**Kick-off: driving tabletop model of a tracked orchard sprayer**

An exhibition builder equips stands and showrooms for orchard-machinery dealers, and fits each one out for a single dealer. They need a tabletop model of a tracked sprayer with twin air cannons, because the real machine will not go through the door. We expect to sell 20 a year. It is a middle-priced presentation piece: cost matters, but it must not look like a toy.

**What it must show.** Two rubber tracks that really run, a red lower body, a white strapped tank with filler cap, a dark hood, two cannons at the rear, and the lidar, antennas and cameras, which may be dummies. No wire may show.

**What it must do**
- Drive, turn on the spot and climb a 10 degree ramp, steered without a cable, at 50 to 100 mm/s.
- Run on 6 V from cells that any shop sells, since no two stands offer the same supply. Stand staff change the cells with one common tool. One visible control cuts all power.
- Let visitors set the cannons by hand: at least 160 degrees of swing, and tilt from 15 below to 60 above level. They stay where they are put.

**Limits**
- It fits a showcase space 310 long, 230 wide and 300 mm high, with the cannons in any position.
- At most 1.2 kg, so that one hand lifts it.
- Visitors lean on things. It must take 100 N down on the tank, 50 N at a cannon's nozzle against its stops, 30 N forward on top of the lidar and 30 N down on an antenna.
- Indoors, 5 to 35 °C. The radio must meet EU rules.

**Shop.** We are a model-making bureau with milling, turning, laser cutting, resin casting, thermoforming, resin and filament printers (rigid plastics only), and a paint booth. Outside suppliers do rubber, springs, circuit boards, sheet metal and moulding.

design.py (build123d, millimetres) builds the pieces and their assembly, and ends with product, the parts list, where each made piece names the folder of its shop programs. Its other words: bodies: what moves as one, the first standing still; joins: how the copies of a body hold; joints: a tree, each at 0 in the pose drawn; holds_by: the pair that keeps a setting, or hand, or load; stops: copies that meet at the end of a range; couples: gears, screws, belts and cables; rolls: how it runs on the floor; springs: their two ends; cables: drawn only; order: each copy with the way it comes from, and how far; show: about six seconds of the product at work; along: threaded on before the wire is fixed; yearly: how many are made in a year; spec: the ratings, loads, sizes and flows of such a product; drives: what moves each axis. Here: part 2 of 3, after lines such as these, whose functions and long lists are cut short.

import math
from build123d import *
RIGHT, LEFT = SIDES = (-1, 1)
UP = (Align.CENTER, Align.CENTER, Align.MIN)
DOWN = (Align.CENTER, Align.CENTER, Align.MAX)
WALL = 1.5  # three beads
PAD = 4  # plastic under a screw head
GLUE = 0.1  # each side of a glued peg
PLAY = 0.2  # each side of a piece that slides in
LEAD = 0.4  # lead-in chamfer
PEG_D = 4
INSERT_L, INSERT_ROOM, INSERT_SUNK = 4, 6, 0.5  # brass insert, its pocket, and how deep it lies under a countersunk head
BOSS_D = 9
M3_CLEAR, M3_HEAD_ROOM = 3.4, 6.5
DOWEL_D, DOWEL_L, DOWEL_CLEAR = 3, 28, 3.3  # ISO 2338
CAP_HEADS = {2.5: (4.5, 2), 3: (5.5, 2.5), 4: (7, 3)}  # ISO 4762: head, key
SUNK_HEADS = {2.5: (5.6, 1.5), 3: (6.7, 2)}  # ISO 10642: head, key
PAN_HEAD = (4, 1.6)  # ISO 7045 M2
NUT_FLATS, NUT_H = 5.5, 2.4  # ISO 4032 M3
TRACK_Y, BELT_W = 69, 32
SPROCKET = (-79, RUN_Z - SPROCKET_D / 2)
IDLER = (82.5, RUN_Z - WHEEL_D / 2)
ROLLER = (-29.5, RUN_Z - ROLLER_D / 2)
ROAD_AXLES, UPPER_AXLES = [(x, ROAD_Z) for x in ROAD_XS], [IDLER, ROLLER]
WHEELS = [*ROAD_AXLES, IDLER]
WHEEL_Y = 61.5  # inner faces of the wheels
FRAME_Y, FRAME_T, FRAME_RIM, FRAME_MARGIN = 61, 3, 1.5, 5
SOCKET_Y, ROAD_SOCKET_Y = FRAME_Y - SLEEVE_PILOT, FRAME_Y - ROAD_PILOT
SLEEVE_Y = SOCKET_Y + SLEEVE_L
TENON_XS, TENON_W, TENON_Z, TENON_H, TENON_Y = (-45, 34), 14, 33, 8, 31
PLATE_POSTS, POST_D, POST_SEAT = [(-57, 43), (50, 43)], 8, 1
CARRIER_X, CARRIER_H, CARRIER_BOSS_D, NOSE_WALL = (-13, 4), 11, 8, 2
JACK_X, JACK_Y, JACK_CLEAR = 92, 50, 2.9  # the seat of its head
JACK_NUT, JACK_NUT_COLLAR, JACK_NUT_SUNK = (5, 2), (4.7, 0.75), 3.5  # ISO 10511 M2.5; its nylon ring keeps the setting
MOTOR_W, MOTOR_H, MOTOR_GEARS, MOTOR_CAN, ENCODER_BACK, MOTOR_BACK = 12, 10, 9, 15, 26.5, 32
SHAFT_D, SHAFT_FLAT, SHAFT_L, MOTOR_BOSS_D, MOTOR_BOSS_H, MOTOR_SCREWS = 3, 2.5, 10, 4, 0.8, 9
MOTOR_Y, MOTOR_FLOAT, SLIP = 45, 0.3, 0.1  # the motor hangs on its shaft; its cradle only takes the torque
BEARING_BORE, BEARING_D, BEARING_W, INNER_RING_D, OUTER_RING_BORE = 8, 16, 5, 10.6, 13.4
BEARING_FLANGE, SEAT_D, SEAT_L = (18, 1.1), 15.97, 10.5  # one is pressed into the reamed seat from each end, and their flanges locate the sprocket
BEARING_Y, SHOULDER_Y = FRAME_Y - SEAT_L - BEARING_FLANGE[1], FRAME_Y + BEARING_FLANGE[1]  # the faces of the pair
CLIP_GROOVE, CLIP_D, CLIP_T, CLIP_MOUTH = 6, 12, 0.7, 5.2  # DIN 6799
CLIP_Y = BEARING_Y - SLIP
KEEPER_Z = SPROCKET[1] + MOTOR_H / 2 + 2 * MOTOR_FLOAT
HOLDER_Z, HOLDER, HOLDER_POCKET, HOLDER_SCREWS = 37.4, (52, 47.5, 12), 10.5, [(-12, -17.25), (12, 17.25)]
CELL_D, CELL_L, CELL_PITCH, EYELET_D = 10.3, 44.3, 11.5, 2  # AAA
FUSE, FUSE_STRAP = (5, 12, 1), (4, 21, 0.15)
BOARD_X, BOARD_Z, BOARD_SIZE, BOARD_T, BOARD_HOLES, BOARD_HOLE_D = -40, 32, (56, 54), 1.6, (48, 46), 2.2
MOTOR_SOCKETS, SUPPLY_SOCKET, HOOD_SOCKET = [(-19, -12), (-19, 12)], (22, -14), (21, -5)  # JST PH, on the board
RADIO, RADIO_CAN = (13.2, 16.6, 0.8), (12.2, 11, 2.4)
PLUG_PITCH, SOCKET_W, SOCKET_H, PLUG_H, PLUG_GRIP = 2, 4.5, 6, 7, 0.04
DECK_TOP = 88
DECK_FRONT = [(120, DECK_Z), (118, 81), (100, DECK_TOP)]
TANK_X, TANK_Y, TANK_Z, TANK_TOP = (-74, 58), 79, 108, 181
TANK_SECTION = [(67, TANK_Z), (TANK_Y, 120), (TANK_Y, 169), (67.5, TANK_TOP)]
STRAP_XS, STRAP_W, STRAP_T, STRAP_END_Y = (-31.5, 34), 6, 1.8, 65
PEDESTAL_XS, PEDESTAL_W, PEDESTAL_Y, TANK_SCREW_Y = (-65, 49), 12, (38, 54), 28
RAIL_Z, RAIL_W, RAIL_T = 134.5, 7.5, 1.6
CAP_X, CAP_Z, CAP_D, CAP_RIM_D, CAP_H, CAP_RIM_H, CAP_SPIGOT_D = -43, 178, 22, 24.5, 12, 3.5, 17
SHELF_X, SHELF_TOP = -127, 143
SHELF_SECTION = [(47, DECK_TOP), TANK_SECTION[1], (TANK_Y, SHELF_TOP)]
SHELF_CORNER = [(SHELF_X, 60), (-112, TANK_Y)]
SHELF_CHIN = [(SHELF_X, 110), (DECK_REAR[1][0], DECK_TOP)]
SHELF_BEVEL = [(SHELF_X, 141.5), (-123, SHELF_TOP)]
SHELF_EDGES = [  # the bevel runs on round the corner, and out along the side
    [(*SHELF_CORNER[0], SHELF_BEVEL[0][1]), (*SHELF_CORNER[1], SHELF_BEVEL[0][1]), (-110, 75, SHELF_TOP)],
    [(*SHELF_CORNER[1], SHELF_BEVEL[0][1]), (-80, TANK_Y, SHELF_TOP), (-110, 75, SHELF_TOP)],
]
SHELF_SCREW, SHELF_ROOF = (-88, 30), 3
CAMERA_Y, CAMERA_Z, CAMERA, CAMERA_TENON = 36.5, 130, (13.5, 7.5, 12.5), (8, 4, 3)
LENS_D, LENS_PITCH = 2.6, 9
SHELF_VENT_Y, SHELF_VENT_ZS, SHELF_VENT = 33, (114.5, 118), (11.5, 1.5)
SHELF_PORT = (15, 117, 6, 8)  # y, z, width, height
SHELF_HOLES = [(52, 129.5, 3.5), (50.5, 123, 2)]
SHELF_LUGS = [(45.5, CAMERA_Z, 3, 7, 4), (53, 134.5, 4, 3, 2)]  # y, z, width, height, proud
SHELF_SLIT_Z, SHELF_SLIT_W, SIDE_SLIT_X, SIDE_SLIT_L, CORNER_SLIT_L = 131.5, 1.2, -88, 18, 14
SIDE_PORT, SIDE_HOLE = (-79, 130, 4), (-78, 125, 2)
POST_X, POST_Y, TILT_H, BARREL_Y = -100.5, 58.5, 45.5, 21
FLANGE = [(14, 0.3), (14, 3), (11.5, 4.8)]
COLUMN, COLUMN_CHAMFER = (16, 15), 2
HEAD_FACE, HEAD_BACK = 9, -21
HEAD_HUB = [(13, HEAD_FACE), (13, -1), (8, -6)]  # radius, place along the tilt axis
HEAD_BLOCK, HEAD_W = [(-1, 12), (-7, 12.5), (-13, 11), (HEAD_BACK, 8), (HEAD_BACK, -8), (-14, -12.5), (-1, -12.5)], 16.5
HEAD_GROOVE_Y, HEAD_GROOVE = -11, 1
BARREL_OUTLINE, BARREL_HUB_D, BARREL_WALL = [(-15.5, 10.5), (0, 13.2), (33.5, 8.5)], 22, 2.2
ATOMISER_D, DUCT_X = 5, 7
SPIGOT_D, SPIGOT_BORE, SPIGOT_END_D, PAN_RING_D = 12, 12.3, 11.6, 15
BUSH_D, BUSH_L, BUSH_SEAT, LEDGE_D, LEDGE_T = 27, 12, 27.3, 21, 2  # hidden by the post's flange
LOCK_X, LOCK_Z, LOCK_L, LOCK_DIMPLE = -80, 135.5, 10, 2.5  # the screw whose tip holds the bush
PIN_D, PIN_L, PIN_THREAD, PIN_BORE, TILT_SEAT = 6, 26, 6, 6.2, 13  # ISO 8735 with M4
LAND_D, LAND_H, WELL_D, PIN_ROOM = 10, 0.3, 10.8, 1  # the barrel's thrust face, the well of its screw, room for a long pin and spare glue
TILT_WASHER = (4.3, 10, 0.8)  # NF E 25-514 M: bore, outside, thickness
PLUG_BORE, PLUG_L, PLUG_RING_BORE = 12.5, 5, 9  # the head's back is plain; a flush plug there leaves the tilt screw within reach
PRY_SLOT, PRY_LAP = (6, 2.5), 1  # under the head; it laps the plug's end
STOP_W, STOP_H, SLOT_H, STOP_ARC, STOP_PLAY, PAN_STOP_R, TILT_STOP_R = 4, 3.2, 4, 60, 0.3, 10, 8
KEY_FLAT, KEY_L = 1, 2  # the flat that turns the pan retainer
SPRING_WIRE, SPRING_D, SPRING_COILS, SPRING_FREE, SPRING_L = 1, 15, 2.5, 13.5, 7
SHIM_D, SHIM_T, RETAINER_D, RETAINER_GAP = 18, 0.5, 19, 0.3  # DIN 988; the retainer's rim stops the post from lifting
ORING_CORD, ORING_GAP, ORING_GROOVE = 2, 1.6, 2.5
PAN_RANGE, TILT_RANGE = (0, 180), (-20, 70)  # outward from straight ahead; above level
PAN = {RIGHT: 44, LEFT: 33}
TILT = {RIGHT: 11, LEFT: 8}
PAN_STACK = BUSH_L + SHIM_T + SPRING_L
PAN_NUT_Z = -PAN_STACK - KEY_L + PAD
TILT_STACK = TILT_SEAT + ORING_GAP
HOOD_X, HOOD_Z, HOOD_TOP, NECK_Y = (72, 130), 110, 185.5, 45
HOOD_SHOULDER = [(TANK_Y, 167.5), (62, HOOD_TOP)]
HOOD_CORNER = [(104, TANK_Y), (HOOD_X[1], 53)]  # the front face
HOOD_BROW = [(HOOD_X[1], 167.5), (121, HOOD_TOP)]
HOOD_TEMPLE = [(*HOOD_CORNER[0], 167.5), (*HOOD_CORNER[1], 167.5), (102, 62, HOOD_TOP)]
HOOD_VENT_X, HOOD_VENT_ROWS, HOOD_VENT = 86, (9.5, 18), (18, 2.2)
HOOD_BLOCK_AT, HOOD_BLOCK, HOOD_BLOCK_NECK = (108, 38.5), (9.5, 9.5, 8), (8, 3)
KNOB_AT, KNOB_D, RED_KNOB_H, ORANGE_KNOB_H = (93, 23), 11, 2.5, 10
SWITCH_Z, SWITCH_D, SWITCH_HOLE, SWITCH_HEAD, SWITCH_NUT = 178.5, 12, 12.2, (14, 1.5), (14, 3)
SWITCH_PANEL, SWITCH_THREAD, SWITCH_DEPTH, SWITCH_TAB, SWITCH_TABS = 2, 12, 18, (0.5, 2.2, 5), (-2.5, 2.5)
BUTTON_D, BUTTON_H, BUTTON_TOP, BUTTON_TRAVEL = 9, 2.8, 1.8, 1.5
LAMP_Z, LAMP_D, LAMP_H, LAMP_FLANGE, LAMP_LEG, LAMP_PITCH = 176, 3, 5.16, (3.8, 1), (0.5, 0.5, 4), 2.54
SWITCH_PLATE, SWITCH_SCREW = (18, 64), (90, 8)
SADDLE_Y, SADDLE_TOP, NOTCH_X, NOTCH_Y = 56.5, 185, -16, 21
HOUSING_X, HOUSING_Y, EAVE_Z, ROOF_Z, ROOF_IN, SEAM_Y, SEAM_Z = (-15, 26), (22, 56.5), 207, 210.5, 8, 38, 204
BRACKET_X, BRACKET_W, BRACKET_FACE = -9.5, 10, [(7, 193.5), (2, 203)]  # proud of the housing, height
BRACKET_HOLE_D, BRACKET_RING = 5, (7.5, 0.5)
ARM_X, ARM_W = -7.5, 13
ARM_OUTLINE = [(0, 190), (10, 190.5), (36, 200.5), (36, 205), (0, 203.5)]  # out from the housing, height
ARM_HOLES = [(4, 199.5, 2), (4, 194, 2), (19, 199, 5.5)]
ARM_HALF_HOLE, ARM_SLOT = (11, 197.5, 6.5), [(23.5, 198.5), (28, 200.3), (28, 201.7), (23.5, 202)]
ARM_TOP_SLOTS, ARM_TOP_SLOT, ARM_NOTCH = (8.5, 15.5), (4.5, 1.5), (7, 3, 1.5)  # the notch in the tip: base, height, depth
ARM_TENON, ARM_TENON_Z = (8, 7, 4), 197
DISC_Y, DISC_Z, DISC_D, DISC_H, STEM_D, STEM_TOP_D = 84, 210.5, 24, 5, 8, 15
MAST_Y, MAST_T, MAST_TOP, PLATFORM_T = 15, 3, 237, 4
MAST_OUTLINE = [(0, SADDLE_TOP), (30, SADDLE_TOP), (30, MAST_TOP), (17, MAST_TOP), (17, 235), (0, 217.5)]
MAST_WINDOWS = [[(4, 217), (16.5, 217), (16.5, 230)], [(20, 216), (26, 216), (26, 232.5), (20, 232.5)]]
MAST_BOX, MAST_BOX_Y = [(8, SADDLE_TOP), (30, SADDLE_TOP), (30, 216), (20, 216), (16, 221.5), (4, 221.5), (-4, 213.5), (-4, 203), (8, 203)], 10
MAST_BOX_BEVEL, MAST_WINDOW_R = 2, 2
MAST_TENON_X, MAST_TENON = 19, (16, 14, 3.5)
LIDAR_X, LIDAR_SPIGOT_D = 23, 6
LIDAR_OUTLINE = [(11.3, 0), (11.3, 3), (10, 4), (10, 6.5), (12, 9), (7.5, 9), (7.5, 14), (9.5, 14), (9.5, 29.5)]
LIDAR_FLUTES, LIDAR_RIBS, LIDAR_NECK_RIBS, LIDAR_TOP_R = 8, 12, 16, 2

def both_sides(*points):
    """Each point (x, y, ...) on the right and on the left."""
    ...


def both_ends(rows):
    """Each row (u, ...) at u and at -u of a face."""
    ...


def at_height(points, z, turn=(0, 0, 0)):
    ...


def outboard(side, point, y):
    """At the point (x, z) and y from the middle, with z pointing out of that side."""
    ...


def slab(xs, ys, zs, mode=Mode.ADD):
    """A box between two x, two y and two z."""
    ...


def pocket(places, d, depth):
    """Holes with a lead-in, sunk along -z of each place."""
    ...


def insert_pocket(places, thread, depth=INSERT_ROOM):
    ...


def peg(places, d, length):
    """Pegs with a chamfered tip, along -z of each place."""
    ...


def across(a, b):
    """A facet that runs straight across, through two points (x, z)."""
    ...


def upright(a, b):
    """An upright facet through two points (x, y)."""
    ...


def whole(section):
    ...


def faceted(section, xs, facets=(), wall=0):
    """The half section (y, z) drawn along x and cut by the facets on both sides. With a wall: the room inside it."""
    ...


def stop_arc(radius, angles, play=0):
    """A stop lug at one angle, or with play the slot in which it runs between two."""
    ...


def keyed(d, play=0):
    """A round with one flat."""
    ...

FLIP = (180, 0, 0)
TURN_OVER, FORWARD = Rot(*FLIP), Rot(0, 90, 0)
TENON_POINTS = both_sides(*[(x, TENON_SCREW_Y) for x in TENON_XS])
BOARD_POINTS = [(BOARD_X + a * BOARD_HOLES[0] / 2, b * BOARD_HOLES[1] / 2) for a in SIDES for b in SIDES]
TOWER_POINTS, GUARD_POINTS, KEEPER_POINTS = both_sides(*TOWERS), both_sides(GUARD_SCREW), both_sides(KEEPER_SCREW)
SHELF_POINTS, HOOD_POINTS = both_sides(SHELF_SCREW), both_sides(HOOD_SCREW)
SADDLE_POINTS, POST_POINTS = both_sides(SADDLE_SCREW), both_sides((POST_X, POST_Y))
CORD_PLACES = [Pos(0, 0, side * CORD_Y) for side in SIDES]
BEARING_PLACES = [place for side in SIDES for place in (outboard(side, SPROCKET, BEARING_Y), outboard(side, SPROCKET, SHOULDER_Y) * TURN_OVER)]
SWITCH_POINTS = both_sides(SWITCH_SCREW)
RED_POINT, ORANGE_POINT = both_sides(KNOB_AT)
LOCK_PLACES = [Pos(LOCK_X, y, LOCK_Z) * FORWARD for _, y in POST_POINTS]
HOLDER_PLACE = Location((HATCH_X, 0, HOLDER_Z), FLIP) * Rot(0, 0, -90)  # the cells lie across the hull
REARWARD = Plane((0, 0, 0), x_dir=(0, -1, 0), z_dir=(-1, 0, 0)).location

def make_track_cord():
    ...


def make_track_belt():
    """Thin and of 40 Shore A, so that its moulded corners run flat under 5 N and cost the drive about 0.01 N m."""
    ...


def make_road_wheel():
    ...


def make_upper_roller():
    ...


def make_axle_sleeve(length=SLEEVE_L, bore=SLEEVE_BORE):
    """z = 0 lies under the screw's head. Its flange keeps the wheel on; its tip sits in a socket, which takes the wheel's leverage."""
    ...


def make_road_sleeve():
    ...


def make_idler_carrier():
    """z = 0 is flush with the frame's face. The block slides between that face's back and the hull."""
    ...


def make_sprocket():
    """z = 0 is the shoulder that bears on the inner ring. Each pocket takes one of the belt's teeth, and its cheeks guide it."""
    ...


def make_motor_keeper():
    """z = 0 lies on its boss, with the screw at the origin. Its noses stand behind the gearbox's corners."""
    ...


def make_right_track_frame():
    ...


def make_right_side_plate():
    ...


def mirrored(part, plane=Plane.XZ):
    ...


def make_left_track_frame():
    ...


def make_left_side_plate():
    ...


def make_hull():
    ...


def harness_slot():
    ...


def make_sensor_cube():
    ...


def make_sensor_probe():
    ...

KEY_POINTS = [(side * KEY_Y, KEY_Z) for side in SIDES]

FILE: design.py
def make_tank_pedestal():
    height = TANK_Z - DECK_TOP
    with BuildPart() as pedestal:
        with BuildSketch(Plane.YZ):
            Polygon(*whole([(PEDESTAL_Y[0], 0), (PEDESTAL_Y[1], height)]), align=None)
            offset(amount=-2, kind=Kind.INTERSECTION, mode=Mode.SUBTRACT)
            with GridLocations(TANK_SCREW_Y, 0, 3, 1):
                Rectangle(BOSS_D - 1, height, align=(Align.CENTER, Align.MIN))
        extrude(amount=PEDESTAL_W / 2, both=True)
        with Locations(*both_sides((0, TANK_SCREW_Y))):
            Hole(M3_CLEAR / 2)
        pocket([TURN_OVER], DOWEL_CLEAR, height)
    return pedestal.part


def make_filler_cap():
    with BuildPart() as cap:
        Cylinder(CAP_D / 2, CAP_H, align=UP)
        with Locations((0, 0, CAP_H)):
            Cylinder(CAP_RIM_D / 2, CAP_RIM_H, align=DOWN)
        fillet(cap.edges().filter_by(GeomType.CIRCLE).group_by(SortBy.RADIUS)[-1], 1)
        with Locations((0, 0, CAP_H)):
            Cone(CAP_D / 2 - 3, CAP_D / 2 - 1.5, 2, align=DOWN, mode=Mode.SUBTRACT)
            Box(CAP_D - 1, 2.5, 4)  # grip
        peg([Location()], CAP_SPIGOT_D, PAD)
        with Locations((0, 0, -PAD)):
            Cylinder(CAP_SPIGOT_D / 2 - 2, CAP_H, align=UP, mode=Mode.SUBTRACT)
    return cap.part


def make_strap():
    """The left half; the right one is the same piece, turned round."""
    crown_y = TANK_SECTION[-1][0]
    with BuildPart() as strap:
        with BuildSketch(Plane.YZ):
            Polygon(*whole(TANK_SECTION), align=None)
            offset(amount=STRAP_T + GLUE, kind=Kind.INTERSECTION)
            Polygon((NOTCH_Y, TANK_TOP), (crown_y, TANK_TOP), (crown_y - 1, SADDLE_TOP), (NOTCH_Y, SADDLE_TOP), align=None)  # the bar beside the saddle
            with Locations((0, TANK_Z)):
                Rectangle(2 * STRAP_END_Y, 2 * PAD, mode=Mode.SUBTRACT)
        extrude(amount=STRAP_W / 2, both=True)
        add(faceted(TANK_SECTION, (-STRAP_W, STRAP_W), wall=-GLUE), mode=Mode.SUBTRACT)
        split(bisect_by=Plane((0, GLUE, 0), z_dir=(0, 1, 0)), keep=Keep.TOP)  # the joint of the halves
    return strap.part


def make_side_rail():
    length = STRAP_XS[1] - STRAP_XS[0] - STRAP_W - 2 * GLUE
    with BuildPart() as rail:
        Box(length, RAIL_W, RAIL_T, align=UP)
        with Locations((0, 0, RAIL_T)):
            with GridLocations(0, RAIL_W / 3, 1, 2):
                Box(length, 0.8, LEAD, align=DOWN, mode=Mode.SUBTRACT)
    return rail.part


# ---------------------------------------------------------------- cannon deck and hood


def shelf_body(wall=0):
    facets = [upright(*SHELF_CORNER), across(*SHELF_CHIN), across(*SHELF_BEVEL), *SHELF_EDGES]
    return faceted(SHELF_SECTION, (SHELF_X, TANK_X[0]), facets, wall)


def keys(x, way):
    """The pegs at x that enter the tank's end wall; way: toward the tank."""
    peg([Location((x, y, z), (0, -90 * way, 0)) for y, z in KEY_POINTS], PEG_D, PAD)


def make_cannon_deck():
    end = Plane(Pos(SHELF_X, 0, 0) * REARWARD)  # its x is the product's -y
    (ax, ay), (bx, by) = SHELF_CORNER
    with BuildPart() as room:
        add(shelf_body(WALL))
        slab((TANK_X[0] - WALL, TANK_X[0]), (PAD + WALL - TANK_Y, TANK_Y - PAD - WALL), (SHELF_SECTION[1][1], SHELF_TOP - WALL))  # open toward the tank
        slab((SHELF_X, TANK_X[0]), (-TANK_Y, TANK_Y), (SHELF_TOP - SHELF_ROOF, SHELF_TOP), Mode.SUBTRACT)
        with Locations(*at_height(POST_POINTS, SHELF_TOP)):
            Cylinder(BUSH_SEAT / 2 + SHELF_ROOF, BUSH_L + LEDGE_T, align=DOWN, mode=Mode.SUBTRACT)
        for x, y in POST_POINTS:
            slab((x, LOCK_X), (y - BOSS_D / 2, y + BOSS_D / 2), (SHELF_TOP - BUSH_L - LEDGE_T, SHELF_TOP), Mode.SUBTRACT)
        with Locations(*at_height(SHELF_POINTS, DECK_TOP)):
            Cylinder(BOSS_D / 2, INSERT_ROOM + 2, align=UP, mode=Mode.SUBTRACT)
        for y, z in KEY_POINTS:
            slab((TANK_X[0] - PAD, TANK_X[0]), (y - PAD, y + PAD), (z - PAD, SHELF_TOP), Mode.SUBTRACT)
    with BuildPart() as shelf:
        add(shelf_body())
        add(room.part, mode=Mode.SUBTRACT)
        keys(TANK_X[0], 1)
        insert_pocket(at_height(SHELF_POINTS, DECK_TOP, FLIP), 3)
        with Locations(*at_height(POST_POINTS, SHELF_TOP)):
            Cylinder(BUSH_SEAT / 2, BUSH_L, align=DOWN, mode=Mode.SUBTRACT)
            Cylinder(LEDGE_D / 2, BUSH_L + LEDGE_T, align=DOWN, mode=Mode.SUBTRACT)
        insert_pocket(LOCK_PLACES, 3, INSERT_L + 1)
        with Locations(*LOCK_PLACES):
            Cylinder(M3_CLEAR / 2, LOCK_L, align=DOWN, mode=Mode.SUBTRACT)
        for u, z, width, height, proud in both_ends(SHELF_LUGS):
            with BuildSketch(end):
                with Locations((u, z)):
                    RectangleRounded(width, height, 1)
            extrude(amount=proud)
        with BuildSketch(end):
            with Locations(*both_ends([(CAMERA_Y, CAMERA_Z)])):
                Rectangle(CAMERA_TENON[0] + 2 * GLUE, CAMERA_TENON[1] + 2 * GLUE)
            with Locations(*both_ends([(SHELF_VENT_Y, z) for z in SHELF_VENT_ZS])):
                SlotOverall(*SHELF_VENT)
            for u, z, d in both_ends(SHELF_HOLES):
                with Locations((u, z)):
                    Circle(d / 2)
        extrude(amount=-WALL, mode=Mode.SUBTRACT)
        with Locations(end.location * Pos(-SHELF_PORT[0], SHELF_PORT[1])):
            Box(*SHELF_PORT[2:], 2 * WALL, mode=Mode.SUBTRACT)
        for side in SIDES:
            corner = Plane(((ax + bx) / 2, side * (ay + by) / 2, SHELF_SLIT_Z), x_dir=(bx - ax, side * (by - ay), 0), z_dir=(ay - by, side * (bx - ax), 0))
            with Locations(corner.location):
                Box(CORNER_SLIT_L, SHELF_SLIT_W, 2 * WALL, mode=Mode.SUBTRACT)
            with Locations(outboard(side, (SIDE_SLIT_X, SHELF_SLIT_Z), TANK_Y)):
                Box(SIDE_SLIT_L, SHELF_SLIT_W, 2 * WALL, mode=Mode.SUBTRACT)
            with Locations(outboard(side, SIDE_PORT, TANK_Y)):
                Box(SIDE_PORT[2], SIDE_PORT[2], 2 * WALL, mode=Mode.SUBTRACT)
            with Locations(outboard(side, SIDE_HOLE, TANK_Y)):
                Cylinder(SIDE_HOLE[2] / 2, 2 * WALL, mode=Mode.SUBTRACT)
    return shelf.part


def make_camera_block():
    with BuildPart() as camera:
        Box(*CAMERA, align=UP)
        fillet(camera.edges().filter_by(Axis.Z), 0.8)
        Box(*CAMERA_TENON, align=DOWN)
        chamfer(camera.edges().group_by(Axis.Z)[0], LEAD)
        with Locations((0, 0, CAMERA[2])):
            with GridLocations(LENS_PITCH, 0, 2, 1):
                Hole(LENS_D / 2, 2)
    return camera.part


def hood_body(wall=0):
    facets = [upright(*HOOD_CORNER), across(*HOOD_BROW), HOOD_TEMPLE]
    with BuildPart() as body:
        add(faceted([(TANK_Y, HOOD_Z), *HOOD_SHOULDER], HOOD_X, facets, wall))
        add(faceted([(NECK_Y, DECK_TOP), (NECK_Y, HOOD_TOP)], (TANK_X[1], DECK_FRONT[2][0]), wall=wall))
    return body.part


def make_hood():
    (low_y, low_z), (high_y, high_z) = HOOD_SHOULDER
    tops = [*both_sides(HOOD_BLOCK_AT), ORANGE_POINT]
    with BuildPart() as room:
        add(hood_body(WALL))
        slab((TANK_X[1], TANK_X[1] + WALL), (WALL - NECK_Y, NECK_Y - WALL), (HOOD_Z + WALL, TANK_TOP - PAD))
        with Locations(*at_height(HOOD_POINTS, DECK_TOP)):
            Cylinder(BOSS_D / 2, INSERT_ROOM + 2, align=UP, mode=Mode.SUBTRACT)
        with Locations(*at_height(tops, HOOD_TOP)):
            Cylinder(BOSS_D / 2, PAD, align=DOWN, mode=Mode.SUBTRACT)
        with Locations(*at_height(SWITCH_POINTS, SWITCH_Z)):
            Cylinder(BOSS_D / 2, HOOD_TOP - SWITCH_Z, align=UP, mode=Mode.SUBTRACT)
        for y, z in KEY_POINTS:
            slab((TANK_X[1], TANK_X[1] + PAD), (y - math.copysign(PAD, y), math.copysign(NECK_Y, y)), (z - PAD, z + PAD), Mode.SUBTRACT)
    with BuildPart() as hood:
        add(hood_body())
        add(room.part, mode=Mode.SUBTRACT)
        keys(TANK_X[1], -1)
        insert_pocket(at_height(HOOD_POINTS, DECK_TOP, FLIP), 3)
        insert_pocket(at_height(SWITCH_POINTS, SWITCH_Z, FLIP), 3, INSERT_L + 1.5)
        pocket(at_height(tops, HOOD_TOP), PEG_D + 2 * GLUE, PAD)
        with Locations((*RED_POINT, HOOD_TOP)):
            Cylinder(KNOB_D / 2 + 2 * PLAY, WALL, align=DOWN, mode=Mode.SUBTRACT)
        extrude(harness_slot(), amount=WALL, mode=Mode.SUBTRACT)
        for side in SIDES:
            shoulder = Plane((HOOD_VENT_X, side * low_y, low_z), x_dir=(-side, 0, 0), z_dir=(0, side * (high_z - low_z), low_y - high_y))
            with BuildSketch(shoulder):
                with Locations(*[(0, row) for row in HOOD_VENT_ROWS]):
                    SlotOverall(*HOOD_VENT)
            extrude(amount=-2 * WALL, mode=Mode.SUBTRACT)
    return hood.part


def make_hood_block():
    neck_d, neck_h = HOOD_BLOCK_NECK
    with BuildPart() as block:
        with Locations((0, 0, neck_h)):
            Box(*HOOD_BLOCK, align=UP)
        fillet(block.edges(), 0.5)
        Cylinder(neck_d / 2, neck_h, align=UP)
        peg([Location()], PEG_D, PAD)
    return block.part


def make_red_knob():
    """z = 0 is the hood's top. Its stem is glued on the switch's button, and its rim clears the switch's head when it is pressed."""
    with BuildPart() as knob:
        with Locations((0, 0, RED_KNOB_H)):
            Cylinder(KNOB_D / 2, RED_KNOB_H + 2 * WALL, align=DOWN)
        fillet(knob.edges().group_by(Axis.Z)[-1], 1)
        Cylinder((BUTTON_D - 1) / 2, HOOD_TOP - SWITCH_Z - BUTTON_TOP, align=DOWN)
    return knob.part


def make_orange_knob():
    """Translucent; its peg leads the lamp's light in."""
    with BuildPart() as knob:
        Cylinder(KNOB_D / 2, ORANGE_KNOB_H, align=UP)
        fillet(knob.edges().group_by(Axis.Z)[-1], 2.5)
        peg([Location()], PEG_D, PAD)
    return knob.part


def make_switch_plate():
    """z = 0 lies against the bosses of the hood's roof. It carries the switch and the lamp."""
    with BuildPart() as plate:
        with BuildSketch():
            with Locations((KNOB_AT[0], 0)):
                RectangleRounded(*SWITCH_PLATE, 3)
            with Locations(RED_POINT):
                Circle(SWITCH_HOLE / 2, mode=Mode.SUBTRACT)
            with Locations(ORANGE_POINT):
                Circle(LAMP_D / 2 + GLUE, mode=Mode.SUBTRACT)
            with Locations(*SWITCH_POINTS):
                Circle(M3_CLEAR / 2, mode=Mode.SUBTRACT)
        extrude(amount=-PAD)
        pocket([Location((*ORANGE_POINT, -PAD), FLIP)], LAMP_FLANGE[0] + 2 * PLAY, LAMP_Z + LAMP_FLANGE[1] + PAD - SWITCH_Z)
    return plate.part


# ---------------------------------------------------------------- cannons


def make_left_cannon_post():
    """Stands on z = 0; the barrel hangs on its +y side, with the nozzle toward +x."""
    face = Location((0, HEAD_FACE, TILT_H), (-90, 0, 0))
    back = Location((0, HEAD_BACK, TILT_H), (90, 0, 0))
    with BuildPart() as block:
        with BuildSketch(Plane.YZ):
            Polygon(*[(y, TILT_H + z) for y, z in HEAD_BLOCK], align=None)
        extrude(amount=HEAD_W / 2, both=True)
        chamfer([edge for side in block.faces().filter_by(Axis.X) for edge in side.edges()], 1)
        with Locations(face):  # its corners follow the hub
            Cylinder(HEAD_HUB[0][0] - GLUE, HEAD_FACE - HEAD_BACK, align=DOWN, mode=Mode.INTERSECT)
        with Locations(*[Location((side * HEAD_W / 2, HEAD_GROOVE_Y, TILT_H), (0, 0, 45)) for side in SIDES]):
            Box(HEAD_GROOVE, HEAD_GROOVE, 2 * HEAD_HUB[0][0], mode=Mode.SUBTRACT)
    with BuildPart() as post:
        with BuildSketch(Plane.XZ):
            Polygon((0, 0), (PAN_RING_D / 2, 0), (PAN_RING_D / 2, FLANGE[0][1]), *FLANGE, (0, FLANGE[-1][1]), align=None)
        revolve(axis=Axis.Z)
        with BuildSketch(Plane.XY.offset(FLANGE[-1][1])) as column:
            Rectangle(*COLUMN)
            chamfer(column.vertices(), COLUMN_CHAMFER)
        extrude(amount=TILT_H - FLANGE[-1][1])
        with BuildSketch(Plane.XY.offset(TILT_H)) as hub:
            Polygon((0, HEAD_HUB[-1][1]), *reversed(HEAD_HUB), (0, HEAD_FACE), align=None)
            fillet(hub.vertices().group_by(Axis.Y)[-1].sort_by(Axis.X)[-1], 1)
        revolve(axis=Axis((0, 0, TILT_H), (0, 1, 0)))
        add(block.part)
        Cylinder(SPIGOT_D / 2, BUSH_L - LEAD, align=DOWN)
        Cylinder(SPIGOT_END_D / 2, PAN_STACK, align=DOWN)  # shim and spring slip over it
        with BuildSketch(Plane.XY.offset(-PAN_STACK)):
            add(keyed(SPIGOT_END_D))
        extrude(amount=-KEY_L)
        chamfer(post.faces().sort_by(Axis.Z)[0].edges(), LEAD)
        pocket([Location((0, 0, -PAN_STACK - KEY_L), FLIP)], M3_CLEAR, PAD + NUT_H + 3)
        with BuildSketch(Plane.XY.offset(PAN_NUT_Z)):  # the nut slides in from the side
            RegularPolygon((NUT_FLATS + PLAY) / 2, 6, major_radius=False, rotation=90)
            Rectangle(NUT_FLATS + PLAY, SPIGOT_D, align=(Align.CENTER, Align.MAX))
        extrude(amount=NUT_H + PLAY, mode=Mode.SUBTRACT)
        with BuildSketch(Plane.XY.offset(FLANGE[0][1])):
            add(stop_arc(PAN_STOP_R, [90]))
        extrude(amount=FLANGE[0][1] + STOP_H, dir=(0, 0, -1))
        pocket([face], PIN_BORE, TILT_SEAT)
        pocket([back], WELL_D, HEAD_FACE - TILT_SEAT - HEAD_BACK)
        pocket([back], PLUG_BORE, PLUG_L)
        with BuildSketch(Plane.XY.offset(TILT_H)):  # lets the air out, and a pin in to lever the plug out
            with Locations((0, HEAD_BACK + PLUG_L - PRY_LAP + PRY_SLOT[0] / 2)):
                SlotOverall(*PRY_SLOT, rotation=90)
        extrude(amount=-HEAD_HUB[0][0], mode=Mode.SUBTRACT)
        with BuildSketch(Plane.XZ.offset(-HEAD_FACE)):
            with Locations((0, TILT_H)):
                add(stop_arc(TILT_STOP_R, TILT_RANGE, STOP_PLAY))
        extrude(amount=SLOT_H, dir=(0, -1, 0), mode=Mode.SUBTRACT)
    return post.part


def make_right_cannon_post():
    return mirrored(make_left_cannon_post(), Plane.YZ)


def make_cannon_barrel():
    """The nozzle points along +x; z = 0 is its thrust face, and the pin points to -z."""
    centre = BARREL_Y - HEAD_FACE
    (tail_x, _), (_, belly_r), (mouth_x, mouth_r) = BARREL_OUTLINE
    duct_r = belly_r - (belly_r - mouth_r) * DUCT_X / mouth_x - BARREL_WALL
    axis = Axis((0, 0, centre), (1, 0, 0))
    with BuildPart() as barrel:
        with BuildSketch(Plane.XY.offset(centre)) as outline:
            Polygon((tail_x, 0), (mouth_x, 0), *reversed(BARREL_OUTLINE), align=None)
            fillet(outline.vertices().sort_by(Axis.Y)[-1], 12)
            fillet(outline.vertices().filter_by(lambda v: v.Y > 1 and (v.X < tail_x + 1 or v.X > mouth_x - 1)), 1.2)
        revolve(axis=axis)
        split(bisect_by=Plane.XY.offset(LAND_H), keep=Keep.TOP)
        with Locations((0, 0, LAND_H)):
            Cylinder(BARREL_HUB_D / 2, centre - LAND_H, align=UP)
        Cylinder(LAND_D / 2, LAND_H, align=UP)
        with BuildSketch(Plane.XY.offset(centre)):  # the air duct round the atomiser
            Polygon((DUCT_X, ATOMISER_D / 2), (mouth_x - 5, ATOMISER_D / 2), (mouth_x - 2, 0), (mouth_x, 0), (mouth_x, mouth_r - BARREL_WALL), (DUCT_X, duct_r), align=None)
        revolve(axis=axis, mode=Mode.SUBTRACT)
        pocket([TURN_OVER], PIN_D + 2 * GLUE, PIN_L - TILT_STACK + PIN_ROOM)  # the pin stays clear of this floor
        with BuildSketch(Plane.XY.offset(LAND_H)):
            add(stop_arc(TILT_STOP_R, [0]))
        extrude(amount=LAND_H + STOP_H, dir=(0, 0, -1))
    return barrel.part


def make_pan_bush():
    """z = 0 carries the post. It is built up with its cannon on the bench, and drops into the cannon deck with its dimple toward the tank."""
    with BuildPart() as bush:
        peg([Location()], BUSH_D, BUSH_L)
        pocket([Location()], SPIGOT_BORE, BUSH_L)
        slot = stop_arc(PAN_STOP_R, [angle + 90 for angle in PAN_RANGE], STOP_PLAY)  # the stop lug lies a quarter turn on from the barrel
        extrude(slot, amount=SLOT_H, dir=(0, 0, -1), mode=Mode.SUBTRACT)
        pocket([Pos(BUSH_D / 2, 0, LOCK_Z - SHELF_TOP) * FORWARD], M3_CLEAR, LOCK_DIMPLE)
    return bush.part


def make_pan_retainer():
    """A cup; the spring stands on z = 0. The keyed pocket keeps the screw from working loose."""
    with BuildPart() as cup:
        with Locations((0, 0, -KEY_L - PAD)):
            Cylinder(RETAINER_D / 2, KEY_L + PAD + SPRING_L - RETAINER_GAP, align=UP)
        chamfer(cup.edges().group_by(Axis.Z)[0], LEAD)
        Cylinder(SPRING_D / 2 + RETAINER_GAP, SPRING_L, align=UP, mode=Mode.SUBTRACT)
        with BuildSketch():
            add(keyed(SPIGOT_END_D, PLAY))
        extrude(amount=-KEY_L, mode=Mode.SUBTRACT)
        Hole(M3_CLEAR / 2)
    return cup.part


def make_pan_spring():
    return make_ring(SPRING_D - 2 * SPRING_WIRE, SPRING_D, SPRING_L)


def make_head_plug():
    """Its O-ring holds it in the head."""
    with BuildPart() as plug:
        peg([Location()], PLUG_BORE - 2 * PLAY + GLUE, PLUG_L)
        with Locations((0, 0, -PLUG_L / 2)):
            add(make_ring(PLUG_BORE - 2 * ORING_GAP, PLUG_BORE, ORING_GROOVE).translate((0, 0, -ORING_GROOVE / 2)), mode=Mode.SUBTRACT)
    return plug.part


# ---------------------------------------------------------------- saddle and mast


def housing(side, wall=0):
    length, width = HOUSING_X[1] - HOUSING_X[0] - 2 * wall, HOUSING_Y[1] - HOUSING_Y[0] - 2 * wall
    middle = (sum(HOUSING_X) / 2, side * sum(HOUSING_Y) / 2)
    with BuildPart() as box:
        with Locations((*middle, TANK_TOP)):
            Box(length, width, EAVE_Z - TANK_TOP - wall, align=UP)
        for z, less in ((EAVE_Z, 0), (ROOF_Z, 2 * ROOF_IN)):
            with BuildSketch(Plane.XY.offset(z - wall)):
                with Locations(middle):
                    Rectangle(length - less, width - less)
        loft(ruled=True)
    return box.part


def make_saddle():
    xs = (STRAP_XS[0] + STRAP_W + GLUE, STRAP_XS[1] - GLUE)
    with BuildPart() as saddle:
        slab(xs, (-SADDLE_Y, SADDLE_Y), (TANK_TOP, SADDLE_TOP))
        slab((xs[0], NOTCH_X), (-NOTCH_Y, NOTCH_Y), (TANK_TOP, SADDLE_TOP), Mode.SUBTRACT)
        for side in SIDES:
            add(housing(side))
            add(housing(side, WALL), mode=Mode.SUBTRACT)
            with BuildSketch(Plane.XY.offset(SEAM_Z)):  # the seam under the lid
                with Locations((sum(HOUSING_X) / 2, side * sum(HOUSING_Y) / 2)):
                    Rectangle(HOUSING_X[1] - HOUSING_X[0], HOUSING_Y[1] - HOUSING_Y[0])
                offset(amount=-0.5, kind=Kind.INTERSECTION, mode=Mode.SUBTRACT)
                Rectangle(4 * HOUSING_X[1], 2 * SEAM_Y, mode=Mode.SUBTRACT)
            extrude(amount=0.8, mode=Mode.SUBTRACT)
            foot, head = (Vector(BRACKET_X, side * (HOUSING_Y[0] - proud), z) for proud, z in BRACKET_FACE)
            with BuildSketch(Plane.YZ.offset(BRACKET_X)):
                Polygon((foot.Y, foot.Z), (head.Y, head.Z), (side * HOUSING_Y[0], head.Z), (side * HOUSING_Y[0], foot.Z), align=None)
            extrude(amount=BRACKET_W / 2, both=True)
            with Locations(Plane((foot + head) / 2, z_dir=Vector(side, 0, 0).cross(head - foot)).location):
                Cylinder(BRACKET_RING[0] / 2, BRACKET_RING[1], align=UP)
                Cylinder(BRACKET_HOLE_D / 2, 2 * WALL, mode=Mode.SUBTRACT)
            slab((HOUSING_X[0] + 1, ARM_X + ARM_W), (side * (HOUSING_Y[1] - PAD), side * (HOUSING_Y[1] - 1)), (TANK_TOP, EAVE_Z - 1))
            with Locations(outboard(side, (ARM_X, ARM_TENON_Z), HOUSING_Y[1])):
                Box(ARM_TENON[0] + 2 * GLUE, ARM_TENON[1] + 2 * GLUE, PAD, align=DOWN, mode=Mode.SUBTRACT)
        with Locations(*at_height(SADDLE_POINTS, TANK_TOP)):
            Cylinder(BOSS_D / 2, ROOF_Z - TANK_TOP - 1, align=UP)
        insert_pocket(at_height(SADDLE_POINTS, TANK_TOP, FLIP), 3)
        with Locations((MAST_TENON_X, 0, SADDLE_TOP)):
            Box(MAST_TENON[0] + 2 * GLUE, MAST_TENON[1] + 2 * GLUE, SADDLE_TOP - TANK_TOP, align=DOWN, mode=Mode.SUBTRACT)
    return saddle.part


def make_outrigger():
    """y = 0 lies against the housing; it reaches out along +y."""
    reach, top = DISC_Y - HOUSING_Y[1], ARM_OUTLINE[-1][1]
    tip, chin = ARM_OUTLINE[2][0], ARM_OUTLINE[2][1] + LEAD
    with BuildPart() as arm:
        with BuildSketch(Plane.YZ):
            Polygon(*ARM_OUTLINE, align=None)
            for y, z, d in ARM_HOLES:
                with Locations((y, z)):
                    Circle(d / 2, mode=Mode.SUBTRACT)
            Polygon(*ARM_SLOT, align=None, mode=Mode.SUBTRACT)
        extrude(amount=ARM_W / 2, both=True)
        with Locations(Pos(0, *ARM_HALF_HOLE[:2]) * FORWARD):
            Cylinder(ARM_HALF_HOLE[2] / 2, ARM_W, arc_size=180, align=(Align.CENTER, Align.MIN, Align.CENTER), mode=Mode.SUBTRACT)
        with BuildSketch(Plane.XY.offset(top - LEAD)):
            with Locations(*[(0, y) for y in ARM_TOP_SLOTS]):
                SlotOverall(*ARM_TOP_SLOT, rotation=90)
        extrude(amount=PAD, mode=Mode.SUBTRACT)
        with BuildSketch(Plane.XZ.offset(-tip)):
            Polygon((-ARM_NOTCH[0] / 2, chin), (ARM_NOTCH[0] / 2, chin), (0, chin + ARM_NOTCH[1]), align=None)
        extrude(amount=ARM_NOTCH[2], mode=Mode.SUBTRACT)
        with Locations(outboard(LEFT, (0, ARM_TENON_Z), 0)):
            Box(*ARM_TENON, align=DOWN)
        chamfer(arm.edges().group_by(Axis.Y)[0], LEAD)
        with BuildSketch(Plane.YZ) as stem:
            with BuildLine():
                flare = SagittaArc((reach + STEM_D / 2, top), (reach + STEM_TOP_D / 2, DISC_Z), 1)
                Polyline(flare @ 1, (reach, DISC_Z), (reach, top), flare @ 0)
            make_face()
        revolve(axis=Axis((0, reach, 0), (0, 0, 1)))
        peg([Location((0, reach, DISC_Z), FLIP)], PEG_D, DISC_H / 2)
    return arm.part


def make_antenna_disc():
    with BuildPart() as disc:
        with BuildSketch(Plane.XZ) as section:
            with BuildLine():
                Polyline((0, DISC_H), (0, 0), (DISC_D / 2 - 2, 0), (DISC_D / 2, 1), (DISC_D / 2, 1.8))
                TangentArc((0, DISC_H), (DISC_D / 2, 1.8), tangent=(1, 0))
            make_face()
        revolve(axis=Axis.Z)
        pocket([TURN_OVER], PEG_D + 2 * GLUE, DISC_H / 2 + 0.5)
    return disc.part

def make_mast():
    xs = (MAST_OUTLINE[3][0], MAST_OUTLINE[2][0])
    with BuildPart() as box:
        with BuildSketch(Plane.XZ):
            Polygon(*MAST_BOX, align=None)
        extrude(amount=MAST_BOX_Y, both=True)
        rims = [edge for side in box.faces().filter_by(Axis.Y) for edge in side.edges()]
        chamfer([edge for edge in rims if edge.center().Z > MAST_BOX[-1][1] and edge.center().X < xs[0]], MAST_BOX_BEVEL)
    with BuildPart() as mast:
        with BuildSketch(Plane.XZ.offset(MAST_Y - MAST_T), Plane.XZ.offset(-MAST_Y)) as cheek:
            Polygon(*MAST_OUTLINE, align=None)
            for window in MAST_WINDOWS:
                Polygon(*window, align=None, mode=Mode.SUBTRACT)
            fillet(cheek.vertices().filter_by(lambda v: abs(v.Y - MAST_WINDOWS[1][0][1]) < 0.1), MAST_WINDOW_R)
        extrude(amount=MAST_T)
        add(box.part)
        slab((MAST_BOX[0][0], xs[1]), (-MAST_Y, MAST_Y), (SADDLE_TOP, MAST_BOX[-1][1]))
        slab(xs, (-MAST_Y, MAST_Y), (MAST_TOP - PLATFORM_T, MAST_TOP))
        with Locations((MAST_TENON_X, 0, SADDLE_TOP)):
            Box(*MAST_TENON, align=DOWN)
        chamfer(mast.edges().group_by(Axis.Z)[0], LEAD)
        with Locations((MAST_TENON_X, 0, SADDLE_TOP - MAST_TENON[2])):
            Box(MAST_TENON[0] - 4, MAST_TENON[1] - 4, MAST_BOX[2][1] - SADDLE_TOP, align=UP, mode=Mode.SUBTRACT)
        pocket([Pos(LIDAR_X, 0, MAST_TOP)], LIDAR_SPIGOT_D + 2 * GLUE, PLATFORM_T)
    return mast.part


def make_lidar():
    (collar_r, _), (lip_r, lip_z), (neck_r, _), _, (head_r, head_z), (_, top) = LIDAR_OUTLINE[3:]
    with BuildPart() as lidar:
        with BuildSketch(Plane.XZ):
            Polygon((0, 0), *LIDAR_OUTLINE, (0, top), align=None)
        revolve(axis=Axis.Z)
        fillet(lidar.edges().group_by(Axis.Z)[-1], LIDAR_TOP_R)
        with PolarLocations(collar_r, LIDAR_RIBS):
            Box(2, 1.5, lip_z - 0.5, align=UP)
        with PolarLocations(neck_r, LIDAR_NECK_RIBS):
            Box(1.4, 1.4, head_z, align=UP)
        with Locations((lip_r - 1, 0, 0)):
            Box(6, 8, lip_z, align=UP)  # connector
        with Locations((0, 0, head_z)):
            with PolarLocations(head_r + 0.3, LIDAR_FLUTES, 180 / LIDAR_FLUTES):
                Cylinder(1.1, top, align=UP, mode=Mode.SUBTRACT)
        peg([Location()], LIDAR_SPIGOT_D, PLATFORM_T)
    return lidar.part


# ---------------------------------------------------------------- control board and bought parts


def socket_pins(centre, ways):
    return [(centre[0] + (k - (ways - 1) / 2) * PLUG_PITCH, centre[1]) for k in range(ways)]


def make_control_board():
    with BuildPart() as board:
        with BuildSketch():
            Rectangle(*BOARD_SIZE)
            with GridLocations(*BOARD_HOLES, 2, 2):
                Circle(BOARD_HOLE_D / 2, mode=Mode.SUBTRACT)
            with Locations(*[pin for centre in MOTOR_SOCKETS for pin in socket_pins(centre, 6)], *socket_pins(SUPPLY_SOCKET, 2), *socket_pins(HOOD_SOCKET, 4)):
                Circle(0.375, mode=Mode.SUBTRACT)
        extrude(amount=BOARD_T)
    return board.part


def make_radio_module():
    """z = 0 lies on the board. Its antenna, toward +y, lies beyond the can."""
    with BuildPart() as module:
        Box(*RADIO, align=UP)
        with Locations((0, (RADIO_CAN[1] - RADIO[1]) / 2, 0)):
            Box(*RADIO_CAN, align=UP)
    return module.part


def make_chip(length, width, height, span):
    """z = 0 lies on the board; the legs reach out to the span."""
    with BuildPart() as chip:
        Box(length, width, height, align=UP)
        Box(length - 0.5, span, 0.2, align=UP)
    return chip.part


def make_socket(ways):
    """JST PH header; the slot in its wall keys the plug."""
    length = (ways + 1) * PLUG_PITCH
    with BuildPart() as socket:
        Box(length, SOCKET_W, SOCKET_H, align=UP)
        with Locations((0, 0, WALL)):
            Box(length - 1, SOCKET_W - 1, SOCKET_H, align=UP, mode=Mode.SUBTRACT)
            with Locations((0, SOCKET_W / 2, 0)):
                Box(PLUG_PITCH, 1, SOCKET_H, align=UP, mode=Mode.SUBTRACT)
        with Locations(*socket_pins((0, 0), ways)):
            Box(0.5, 0.5, 3.4, align=DOWN)
    return socket.part


def make_plug(ways):
    length = (ways + 1) * PLUG_PITCH
    with BuildPart() as plug:
        with Locations((0, 0, WALL)):
            Box(length - 1 + PLUG_GRIP, SOCKET_W - 1, SOCKET_H - WALL, align=UP)
            with Locations((0, SOCKET_W / 2 - 0.5, 0)):
                Box(PLUG_PITCH - PLAY, 1, SOCKET_H - WALL, align=UP)
        with Locations((0, 0, SOCKET_H)):
            Box(length, SOCKET_W, PLUG_H - SOCKET_H, align=UP)
    return plug.part


def make_gear_motor():
    end = -MOTOR_GEARS - MOTOR_CAN
    with BuildPart() as motor:
        Box(MOTOR_W, MOTOR_H, 1.5, align=DOWN)  # front plate
        with Locations((0, 0, 1 - MOTOR_GEARS)):
            Box(MOTOR_W, MOTOR_H, 1, align=DOWN)
        with Locations(*[(side * (MOTOR_W / 2 - 1.1), side * (1.1 - MOTOR_H / 2), -0.5) for side in SIDES]):
            Cylinder(1, MOTOR_GEARS - 1, align=DOWN)  # posts between the plates
        with Locations((-1.8, -1.8, 0.8 - MOTOR_GEARS)):
            Cylinder(2.9, 3.2, align=UP)  # a middle gear
        Cylinder(MOTOR_BOSS_D / 2, MOTOR_BOSS_H, align=UP)
        Cylinder(SHAFT_D / 2 + 0.03, 4, mode=Mode.SUBTRACT)
        with GridLocations(MOTOR_SCREWS, 0, 2, 1):
            Cylinder(0.8, 4, mode=Mode.SUBTRACT)
        with BuildSketch(Plane.XY.offset(-MOTOR_GEARS)):
            Circle(MOTOR_W / 2)
            Rectangle(MOTOR_W + 1, MOTOR_H, mode=Mode.INTERSECT)
        extrude(amount=-MOTOR_CAN)
        with Locations((0, 0, end)):
            Cylinder(2.5, 1, align=DOWN)  # rear bearing
            with GridLocations(8, 0, 2, 1):
                Box(0.4, 1.8, 3, align=DOWN)  # terminals
        with Locations((0, 0, -ENCODER_BACK)):
            Box(MOTOR_W, MOTOR_H, 1)  # encoder board
            Cylinder(0.5, 3.5, align=DOWN)
        with Locations((0, 0, -MOTOR_BACK)):
            Cylinder(3.8, 3, align=UP)  # magnet
    return motor.part


def make_motor_shaft():
    with BuildPart() as shaft:
        with BuildSketch(Plane.XY.offset(-4.5)):  # the last gear
            Circle(3.3)
            with PolarLocations(3.5, 22):
                Rectangle(0.9, 0.5)
        extrude(amount=2.8)
        with Locations((0, 0, -4.5)):
            Cylinder(SHAFT_D / 2, SHAFT_L + 4.5, align=UP)
        slab((-SHAFT_D, SHAFT_D), (SHAFT_FLAT - SHAFT_D / 2, SHAFT_D), (MOTOR_BOSS_H + 0.2, SHAFT_L), Mode.SUBTRACT)
    return shaft.part


def make_ring(bore, outside, height):
    with BuildPart() as ring:
        Cylinder(outside / 2, height, align=UP)
        Hole(bore / 2)
    return ring.part


def make_outer_ring():
    """With its flange on z = 0, and its balls and shields, which lie below the faces of the rings."""
    with BuildPart() as ring:
        add(make_ring(OUTER_RING_BORE, BEARING_D, BEARING_W))
        add(make_ring(OUTER_RING_BORE, *BEARING_FLANGE))
        with Locations((0, 0, 0.3)):
            add(make_ring(INNER_RING_D + 0.1, OUTER_RING_BORE, BEARING_W - 0.6))
    return ring.part


def make_cell_holder():
    length, width, height = HOLDER
    floor = height - HOLDER_POCKET
    with BuildPart() as tray:
        Box(*HOLDER, align=UP)
        fillet(tray.edges().filter_by(Axis.Z), 1)
        with Locations((0, 0, floor)):
            Box(length - 3, width - 2.2, HOLDER_POCKET, align=UP, mode=Mode.SUBTRACT)
            with GridLocations(0, CELL_PITCH, 1, 3):
                Box(length - 3, 1.2, 3, align=UP)
        with Locations((0, 0, height)):  # room for fingers
            Box(length / 2, width, 1.1 * HOLDER_POCKET, mode=Mode.SUBTRACT)
        with Locations(*at_height(HOLDER_SCREWS, floor)):
            CounterSinkHole(1.6, 2.8, counter_sink_angle=90)
        with Locations(*cell_places()):
            Cylinder(EYELET_D / 2, 2 * length, mode=Mode.SUBTRACT)
    return tray.part


def cell_places():
    """The minus end of each cell in the holder; every other cell is turned round."""
    z = HOLDER[2] - HOLDER_POCKET + CELL_D / 2
    return [Location((way * (HOLDER[0] / 2 - 2.6 - CELL_L), (k - 1.5) * CELL_PITCH, z), (0, 90 * way, 0)) for k, way in enumerate(2 * SIDES)]


def make_cell_contacts():
    room = HOLDER[0] - 3
    spring = room - CELL_L - 1.5  # fitted; 1.5 longer when free
    with BuildPart() as contacts:
        with Locations(*cell_places()):
            with Locations((0, 0, -spring - 0.2), (0, 0, CELL_L + 0.9)):
                Box(7, 8, 0.4)
            with Locations((0, 0, -spring - 1.15), (0, 0, CELL_L + 1.85)):  # eyelets through the end walls
                Cylinder(EYELET_D / 2, 1.5)
            with Locations((0, 0, CELL_L)):
                Cylinder(1.7, 0.7, align=UP)
            with Locations((0, 0, -spring)):
                Cone(3.3, 2, spring + 0.3, align=UP)
                Cone(2.6, 1.3, spring + 0.3, align=UP, mode=Mode.SUBTRACT)
    return contacts.part


def make_cell():
    with BuildPart() as cell:
        Cylinder(CELL_D / 2, CELL_L - 1.2, align=UP)
        chamfer(cell.edges().filter_by(GeomType.CIRCLE), LEAD)
        Cylinder(1.85, CELL_L, align=UP)
    return cell.part


def make_cell_fuse():
    with BuildPart() as fuse:
        Box(*FUSE, align=UP)
        Box(*FUSE_STRAP, align=UP)
    return fuse.part


def make_switch_housing():
    head_d, head_h = SWITCH_HEAD
    with BuildPart() as housing:
        Cylinder(head_d / 2, head_h, align=UP)
        chamfer(housing.edges().sort_by(Axis.Z)[-1], 0.8)
        Cylinder(SWITCH_D / 2, SWITCH_THREAD, align=DOWN)
        Cylinder(SWITCH_D / 2 - 1, SWITCH_DEPTH, align=DOWN)  # contact block
        with Locations(*[(x, 0, -SWITCH_DEPTH) for x in SWITCH_TABS]):
            Box(*SWITCH_TAB, align=DOWN)
        with Locations((0, 0, BUTTON_TOP - BUTTON_H - BUTTON_TRAVEL)):
            Cylinder(BUTTON_D / 2 + 0.1, SWITCH_THREAD, align=UP, mode=Mode.SUBTRACT)
    return housing.part


def make_switch_button():
    """Drawn off."""
    with BuildPart() as button:
        with Locations((0, 0, BUTTON_TOP)):
            Cylinder(BUTTON_D / 2, BUTTON_H, align=DOWN)
        fillet(button.edges().sort_by(Axis.Z)[-1], 0.25)
    return button.part


def make_switch_nut():
    """Drawn behind a panel of SWITCH_PANEL."""
    with BuildPart() as nut:
        with BuildSketch(Plane.XY.offset(-SWITCH_PANEL)):
            RegularPolygon(SWITCH_NUT[0] / 2, 6, major_radius=False)
            Circle(SWITCH_D / 2 + 0.04, mode=Mode.SUBTRACT)
        extrude(amount=-SWITCH_NUT[1])
    return nut.part


def make_nut(thread, flats, height, collar=None):
    """A lock nut has its nylon ring in a collar on top."""
    with BuildPart() as nut:
        with BuildSketch():
            RegularPolygon(flats / 2, 6, major_radius=False)
        extrude(amount=height)
        if collar:
            with Locations((0, 0, height)):
                Cylinder(collar[0] / 2, collar[1], align=UP)
        Hole(thread / 2)
    return nut.part


def make_lamp():
    with BuildPart() as lamp:
        Cylinder(LAMP_D / 2, LAMP_H - LAMP_D / 2, align=UP)
        with Locations((0, 0, LAMP_H - LAMP_D / 2)):
            Sphere(LAMP_D / 2)
        Cylinder(LAMP_FLANGE[0] / 2, LAMP_FLANGE[1], align=UP)
        with GridLocations(LAMP_PITCH, 0, 2, 1):
            Box(*LAMP_LEG, align=DOWN)
    return lamp.part


def make_clip():
    with BuildPart() as clip:
        add(make_ring(CLIP_GROOVE, CLIP_D, CLIP_T))
        slab((0, CLIP_D), (-CLIP_MOUTH / 2, CLIP_MOUTH / 2), (0, CLIP_T), Mode.SUBTRACT)
    return clip.part


def make_o_ring(bore):
    with BuildPart() as ring:
        Torus((bore + ORING_CORD) / 2, ORING_CORD / 2)
    return ring.part


def make_tilt_pin():
    with BuildPart() as pin:
        Cylinder(PIN_D / 2, PIN_L, align=UP)
        chamfer(pin.edges().filter_by(GeomType.CIRCLE), 0.3)
        Cylinder(2, PIN_THREAD, align=UP, mode=Mode.SUBTRACT)
        Cylinder(1.65, PIN_THREAD + PAD, align=UP, mode=Mode.SUBTRACT)
    return pin.part


def make_dowel():
    with BuildPart() as dowel:
        Cylinder(DOWEL_D / 2, DOWEL_L, align=UP)
        chamfer(dowel.edges().filter_by(GeomType.CIRCLE), 0.3)
    return dowel.part


def make_insert(thread):
    with BuildPart() as insert:
        Cylinder((thread + 1) / 2, INSERT_L, align=DOWN)
        Hole(thread / 2)
    return insert.part


def make_cap_screw(thread, length):
    head_d, key = CAP_HEADS[thread]
    with BuildPart() as screw:
        Cylinder(head_d / 2, thread, align=UP)
        Cylinder(thread / 2, length, align=DOWN)
        with BuildSketch(Plane.XY.offset(thread)):
            RegularPolygon(key / 2, 6, major_radius=False)
        extrude(amount=-0.55 * thread, mode=Mode.SUBTRACT)
    return screw.part


def make_pan_screw(length):
    """M2, cross recess."""
    head_d, head_h = PAN_HEAD
    with BuildPart() as screw:
        Cylinder(head_d / 2, head_h, align=UP)
        fillet(screw.edges().group_by(Axis.Z)[-1], 0.9)
        Cylinder(1, length, align=DOWN)
        with Locations((0, 0, head_h)):
            with PolarLocations(0, 2, 0, 180):
                Box(2, 0.5, 1, align=DOWN, mode=Mode.SUBTRACT)
    return screw.part


def make_sunk_screw(thread, length):
    head_d, key = SUNK_HEADS[thread]
    with BuildPart() as screw:
        Cone(thread / 2, head_d / 2, (head_d - thread) / 2, align=DOWN)
        Cylinder(thread / 2, length, align=DOWN)
        with BuildSketch():
            RegularPolygon(key / 2, 6, major_radius=False)
        extrude(amount=-0.4 * thread, mode=Mode.SUBTRACT)
    return screw.part


# ---------------------------------------------------------------- assembly


def pan_place(side, z=0):
    """On the post's axis; +y points to the barrel."""
    return Location((POST_X, side * POST_Y, SHELF_TOP + z), (0, 0, side * (PAN[side] + 90) - 90))


def tilt_place(side, z=0):
    """On the tilt axis, z out from the head's face; +x points to the nozzle."""
    nozzle = -TILT[side] if side == LEFT else 180 + TILT[side]
    return pan_place(side) * Location((0, HEAD_FACE + z, TILT_H), (-90, 0, 0)) * Rot(0, 0, nozzle)


EYELETS = [HOLDER_PLACE * Pos(-HOLDER[0] / 2, side * 1.5 * CELL_PITCH, cell_places()[0].position.Z) for side in SIDES]  # plus, minus
FUSE_PLACE = outboard(RIGHT, (EYELETS[0].position.X, EYELETS[0].position.Z + FUSE_STRAP[1] / 2 - EYELET_D), HOLDER[0] / 2)
SWITCH_PLACE, LAMP_PLACE = Pos(*RED_POINT, SWITCH_Z), Pos(*ORANGE_POINT, LAMP_Z)
BOARD_TOP = Pos(BOARD_X, 0, BOARD_Z + BOARD_T)

if __name__ == "__main__":
    belt, wheel, roller, sprocket = make_track_belt(), make_road_wheel(), make_upper_roller(), make_sprocket()
    cord, sleeve, road_sleeve, carrier, clip = make_track_cord(), make_axle_sleeve(), make_road_sleeve(), make_idler_carrier(), make_clip()
    motor, shaft = make_gear_motor(), make_motor_shaft()
    inner_ring, outer_ring = make_ring(BEARING_BORE, INNER_RING_D, BEARING_W), make_outer_ring()
    cube, probe, strap, rail, pedestal = make_sensor_cube(), make_sensor_probe(), make_strap(), make_side_rail(), make_tank_pedestal()
    camera, block, outrigger, disc = make_camera_block(), make_hood_block(), make_outrigger(), make_antenna_disc()
    barrel, pan_retainer, head_plug, keeper = make_cannon_barrel(), make_pan_retainer(), make_head_plug(), make_motor_keeper()
    tilt_pin, friction_ring, plug_ring = make_tilt_pin(), make_o_ring(PIN_D), make_o_ring(PLUG_RING_BORE)
    pan_bush, pan_spring, shim = make_pan_bush(), make_pan_spring(), make_ring(SPIGOT_D + GLUE, SHIM_D, SHIM_T)
    dowel, cell, tilt_washer, nut_m3 = make_dowel(), make_cell(), make_ring(*TILT_WASHER), make_nut(3, NUT_FLATS, NUT_H)
    motor_socket, motor_plug = make_socket(6), make_plug(6)
    insert_m2, insert_m25, insert_m3 = make_insert(2), make_insert(2.5), make_insert(3)
    m3x6, m3x8, m3x10, m3x12, m3x30 = (make_cap_screw(3, length) for length in (6, 8, LOCK_L, 12, 30))
    m4x6, m25x25, lock_nut = make_cap_screw(4, 6), make_cap_screw(2.5, 25), make_nut(2.5, *JACK_NUT, JACK_NUT_COLLAR)
    m2x6, m2x20, sunk_m25x6, sunk_m3x8 = make_pan_screw(6), make_pan_screw(20), make_sunk_screw(2.5, 6), make_sunk_screw(3, 8)
    assembly = Compound(children=[
        Location() * make_hull(),  # Hull-1
        *[place * insert_m3 for place in at_height(TENON_POINTS, TENON_Z)],  # Tenon insert
        *[place * m3x12 for place in at_height(TENON_POINTS, TENON_Z + TENON_H)],  # Tenon screw
        Location() * make_right_track_frame(),  # Right track frame-1
        Location() * make_left_track_frame(),  # Left track frame-1
        Location() * make_right_side_plate(),  # Right side plate-1
        Location() * make_left_side_plate(),  # Left side plate-1
        *[outboard(side, point, FRAME_Y - POST_SEAT) * TURN_OVER * insert_m3 for side in SIDES for point in PLATE_POSTS],  # Plate insert
        *[outboard(side, point, FRAME_Y - FRAME_T) * TURN_OVER * m3x6 for side in SIDES for point in PLATE_POSTS],  # Plate screw
        *[Location((0, side * TRACK_Y, 0), (90, 0, 0)) * belt for side in SIDES],  # Track belt
        *[Location((0, side * TRACK_Y, 0), (90, 0, 0)) * place * cord for side in SIDES for place in CORD_PLACES],  # Track cord
        *[outboard(side, IDLER, FRAME_Y) * carrier for side in SIDES],  # Idler carrier
        *[Pos(IDLER[0] + CARRIER_X[0] + JACK_NUT_SUNK, side * JACK_Y, IDLER[1]) * FORWARD * TURN_OVER * lock_nut for side in SIDES],  # Jack nut
        *[Pos(JACK_X, side * JACK_Y, IDLER[1]) * FORWARD * m25x25 for side in SIDES],  # Jack screw
        *[outboard(side, axle, WHEEL_Y) * wheel for side in SIDES for axle in WHEELS],  # Road wheel
        *[outboard(side, ROLLER, WHEEL_Y) * roller for side in SIDES],  # Upper roller
        *[outboard(side, axle, SLEEVE_Y) * TURN_OVER * road_sleeve for side in SIDES for axle in ROAD_AXLES],  # Road sleeve
        *[outboard(side, axle, ROAD_SOCKET_Y) * insert_m25 for side in SIDES for axle in ROAD_AXLES],  # Road insert
        *[outboard(side, axle, SLEEVE_Y) * m25x25 for side in SIDES for axle in ROAD_AXLES],  # Road screw
        *[outboard(side, axle, SLEEVE_Y) * TURN_OVER * sleeve for side in SIDES for axle in UPPER_AXLES],  # Axle sleeve
        *[outboard(side, axle, SOCKET_Y) * insert_m2 for side in SIDES for axle in UPPER_AXLES],  # Axle insert
        *[outboard(side, axle, SLEEVE_Y) * m2x20 for side in SIDES for axle in UPPER_AXLES],  # Axle screw
        *[outboard(side, SPROCKET, SHOULDER_Y) * sprocket for side in SIDES],  # Sprocket
        *[outboard(side, SPROCKET, CLIP_Y - CLIP_T) * clip for side in SIDES],  # Sprocket clip
        *[place * inner_ring for place in BEARING_PLACES],  # Bearing inner ring
        *[place * outer_ring for place in BEARING_PLACES],  # Bearing outer ring
        *[outboard(side, SPROCKET, MOTOR_Y) * motor for side in SIDES],  # Gear motor
        *[outboard(side, SPROCKET, MOTOR_Y) * shaft for side in SIDES],  # Motor shaft
        *[place * keeper for place in at_height(KEEPER_POINTS, KEEPER_Z)],  # Motor keeper
        *[place * insert_m3 for place in at_height(KEEPER_POINTS, KEEPER_Z)],  # Keeper insert
        *[place * m3x8 for place in at_height(KEEPER_POINTS, KEEPER_Z + PAD)],  # Keeper screw
        Pos(BOARD_X, 0, BOARD_Z) * make_control_board(),  # Control board-1
        *[place * insert_m2 for place in at_height(BOARD_POINTS, BOARD_Z)],  # Board insert
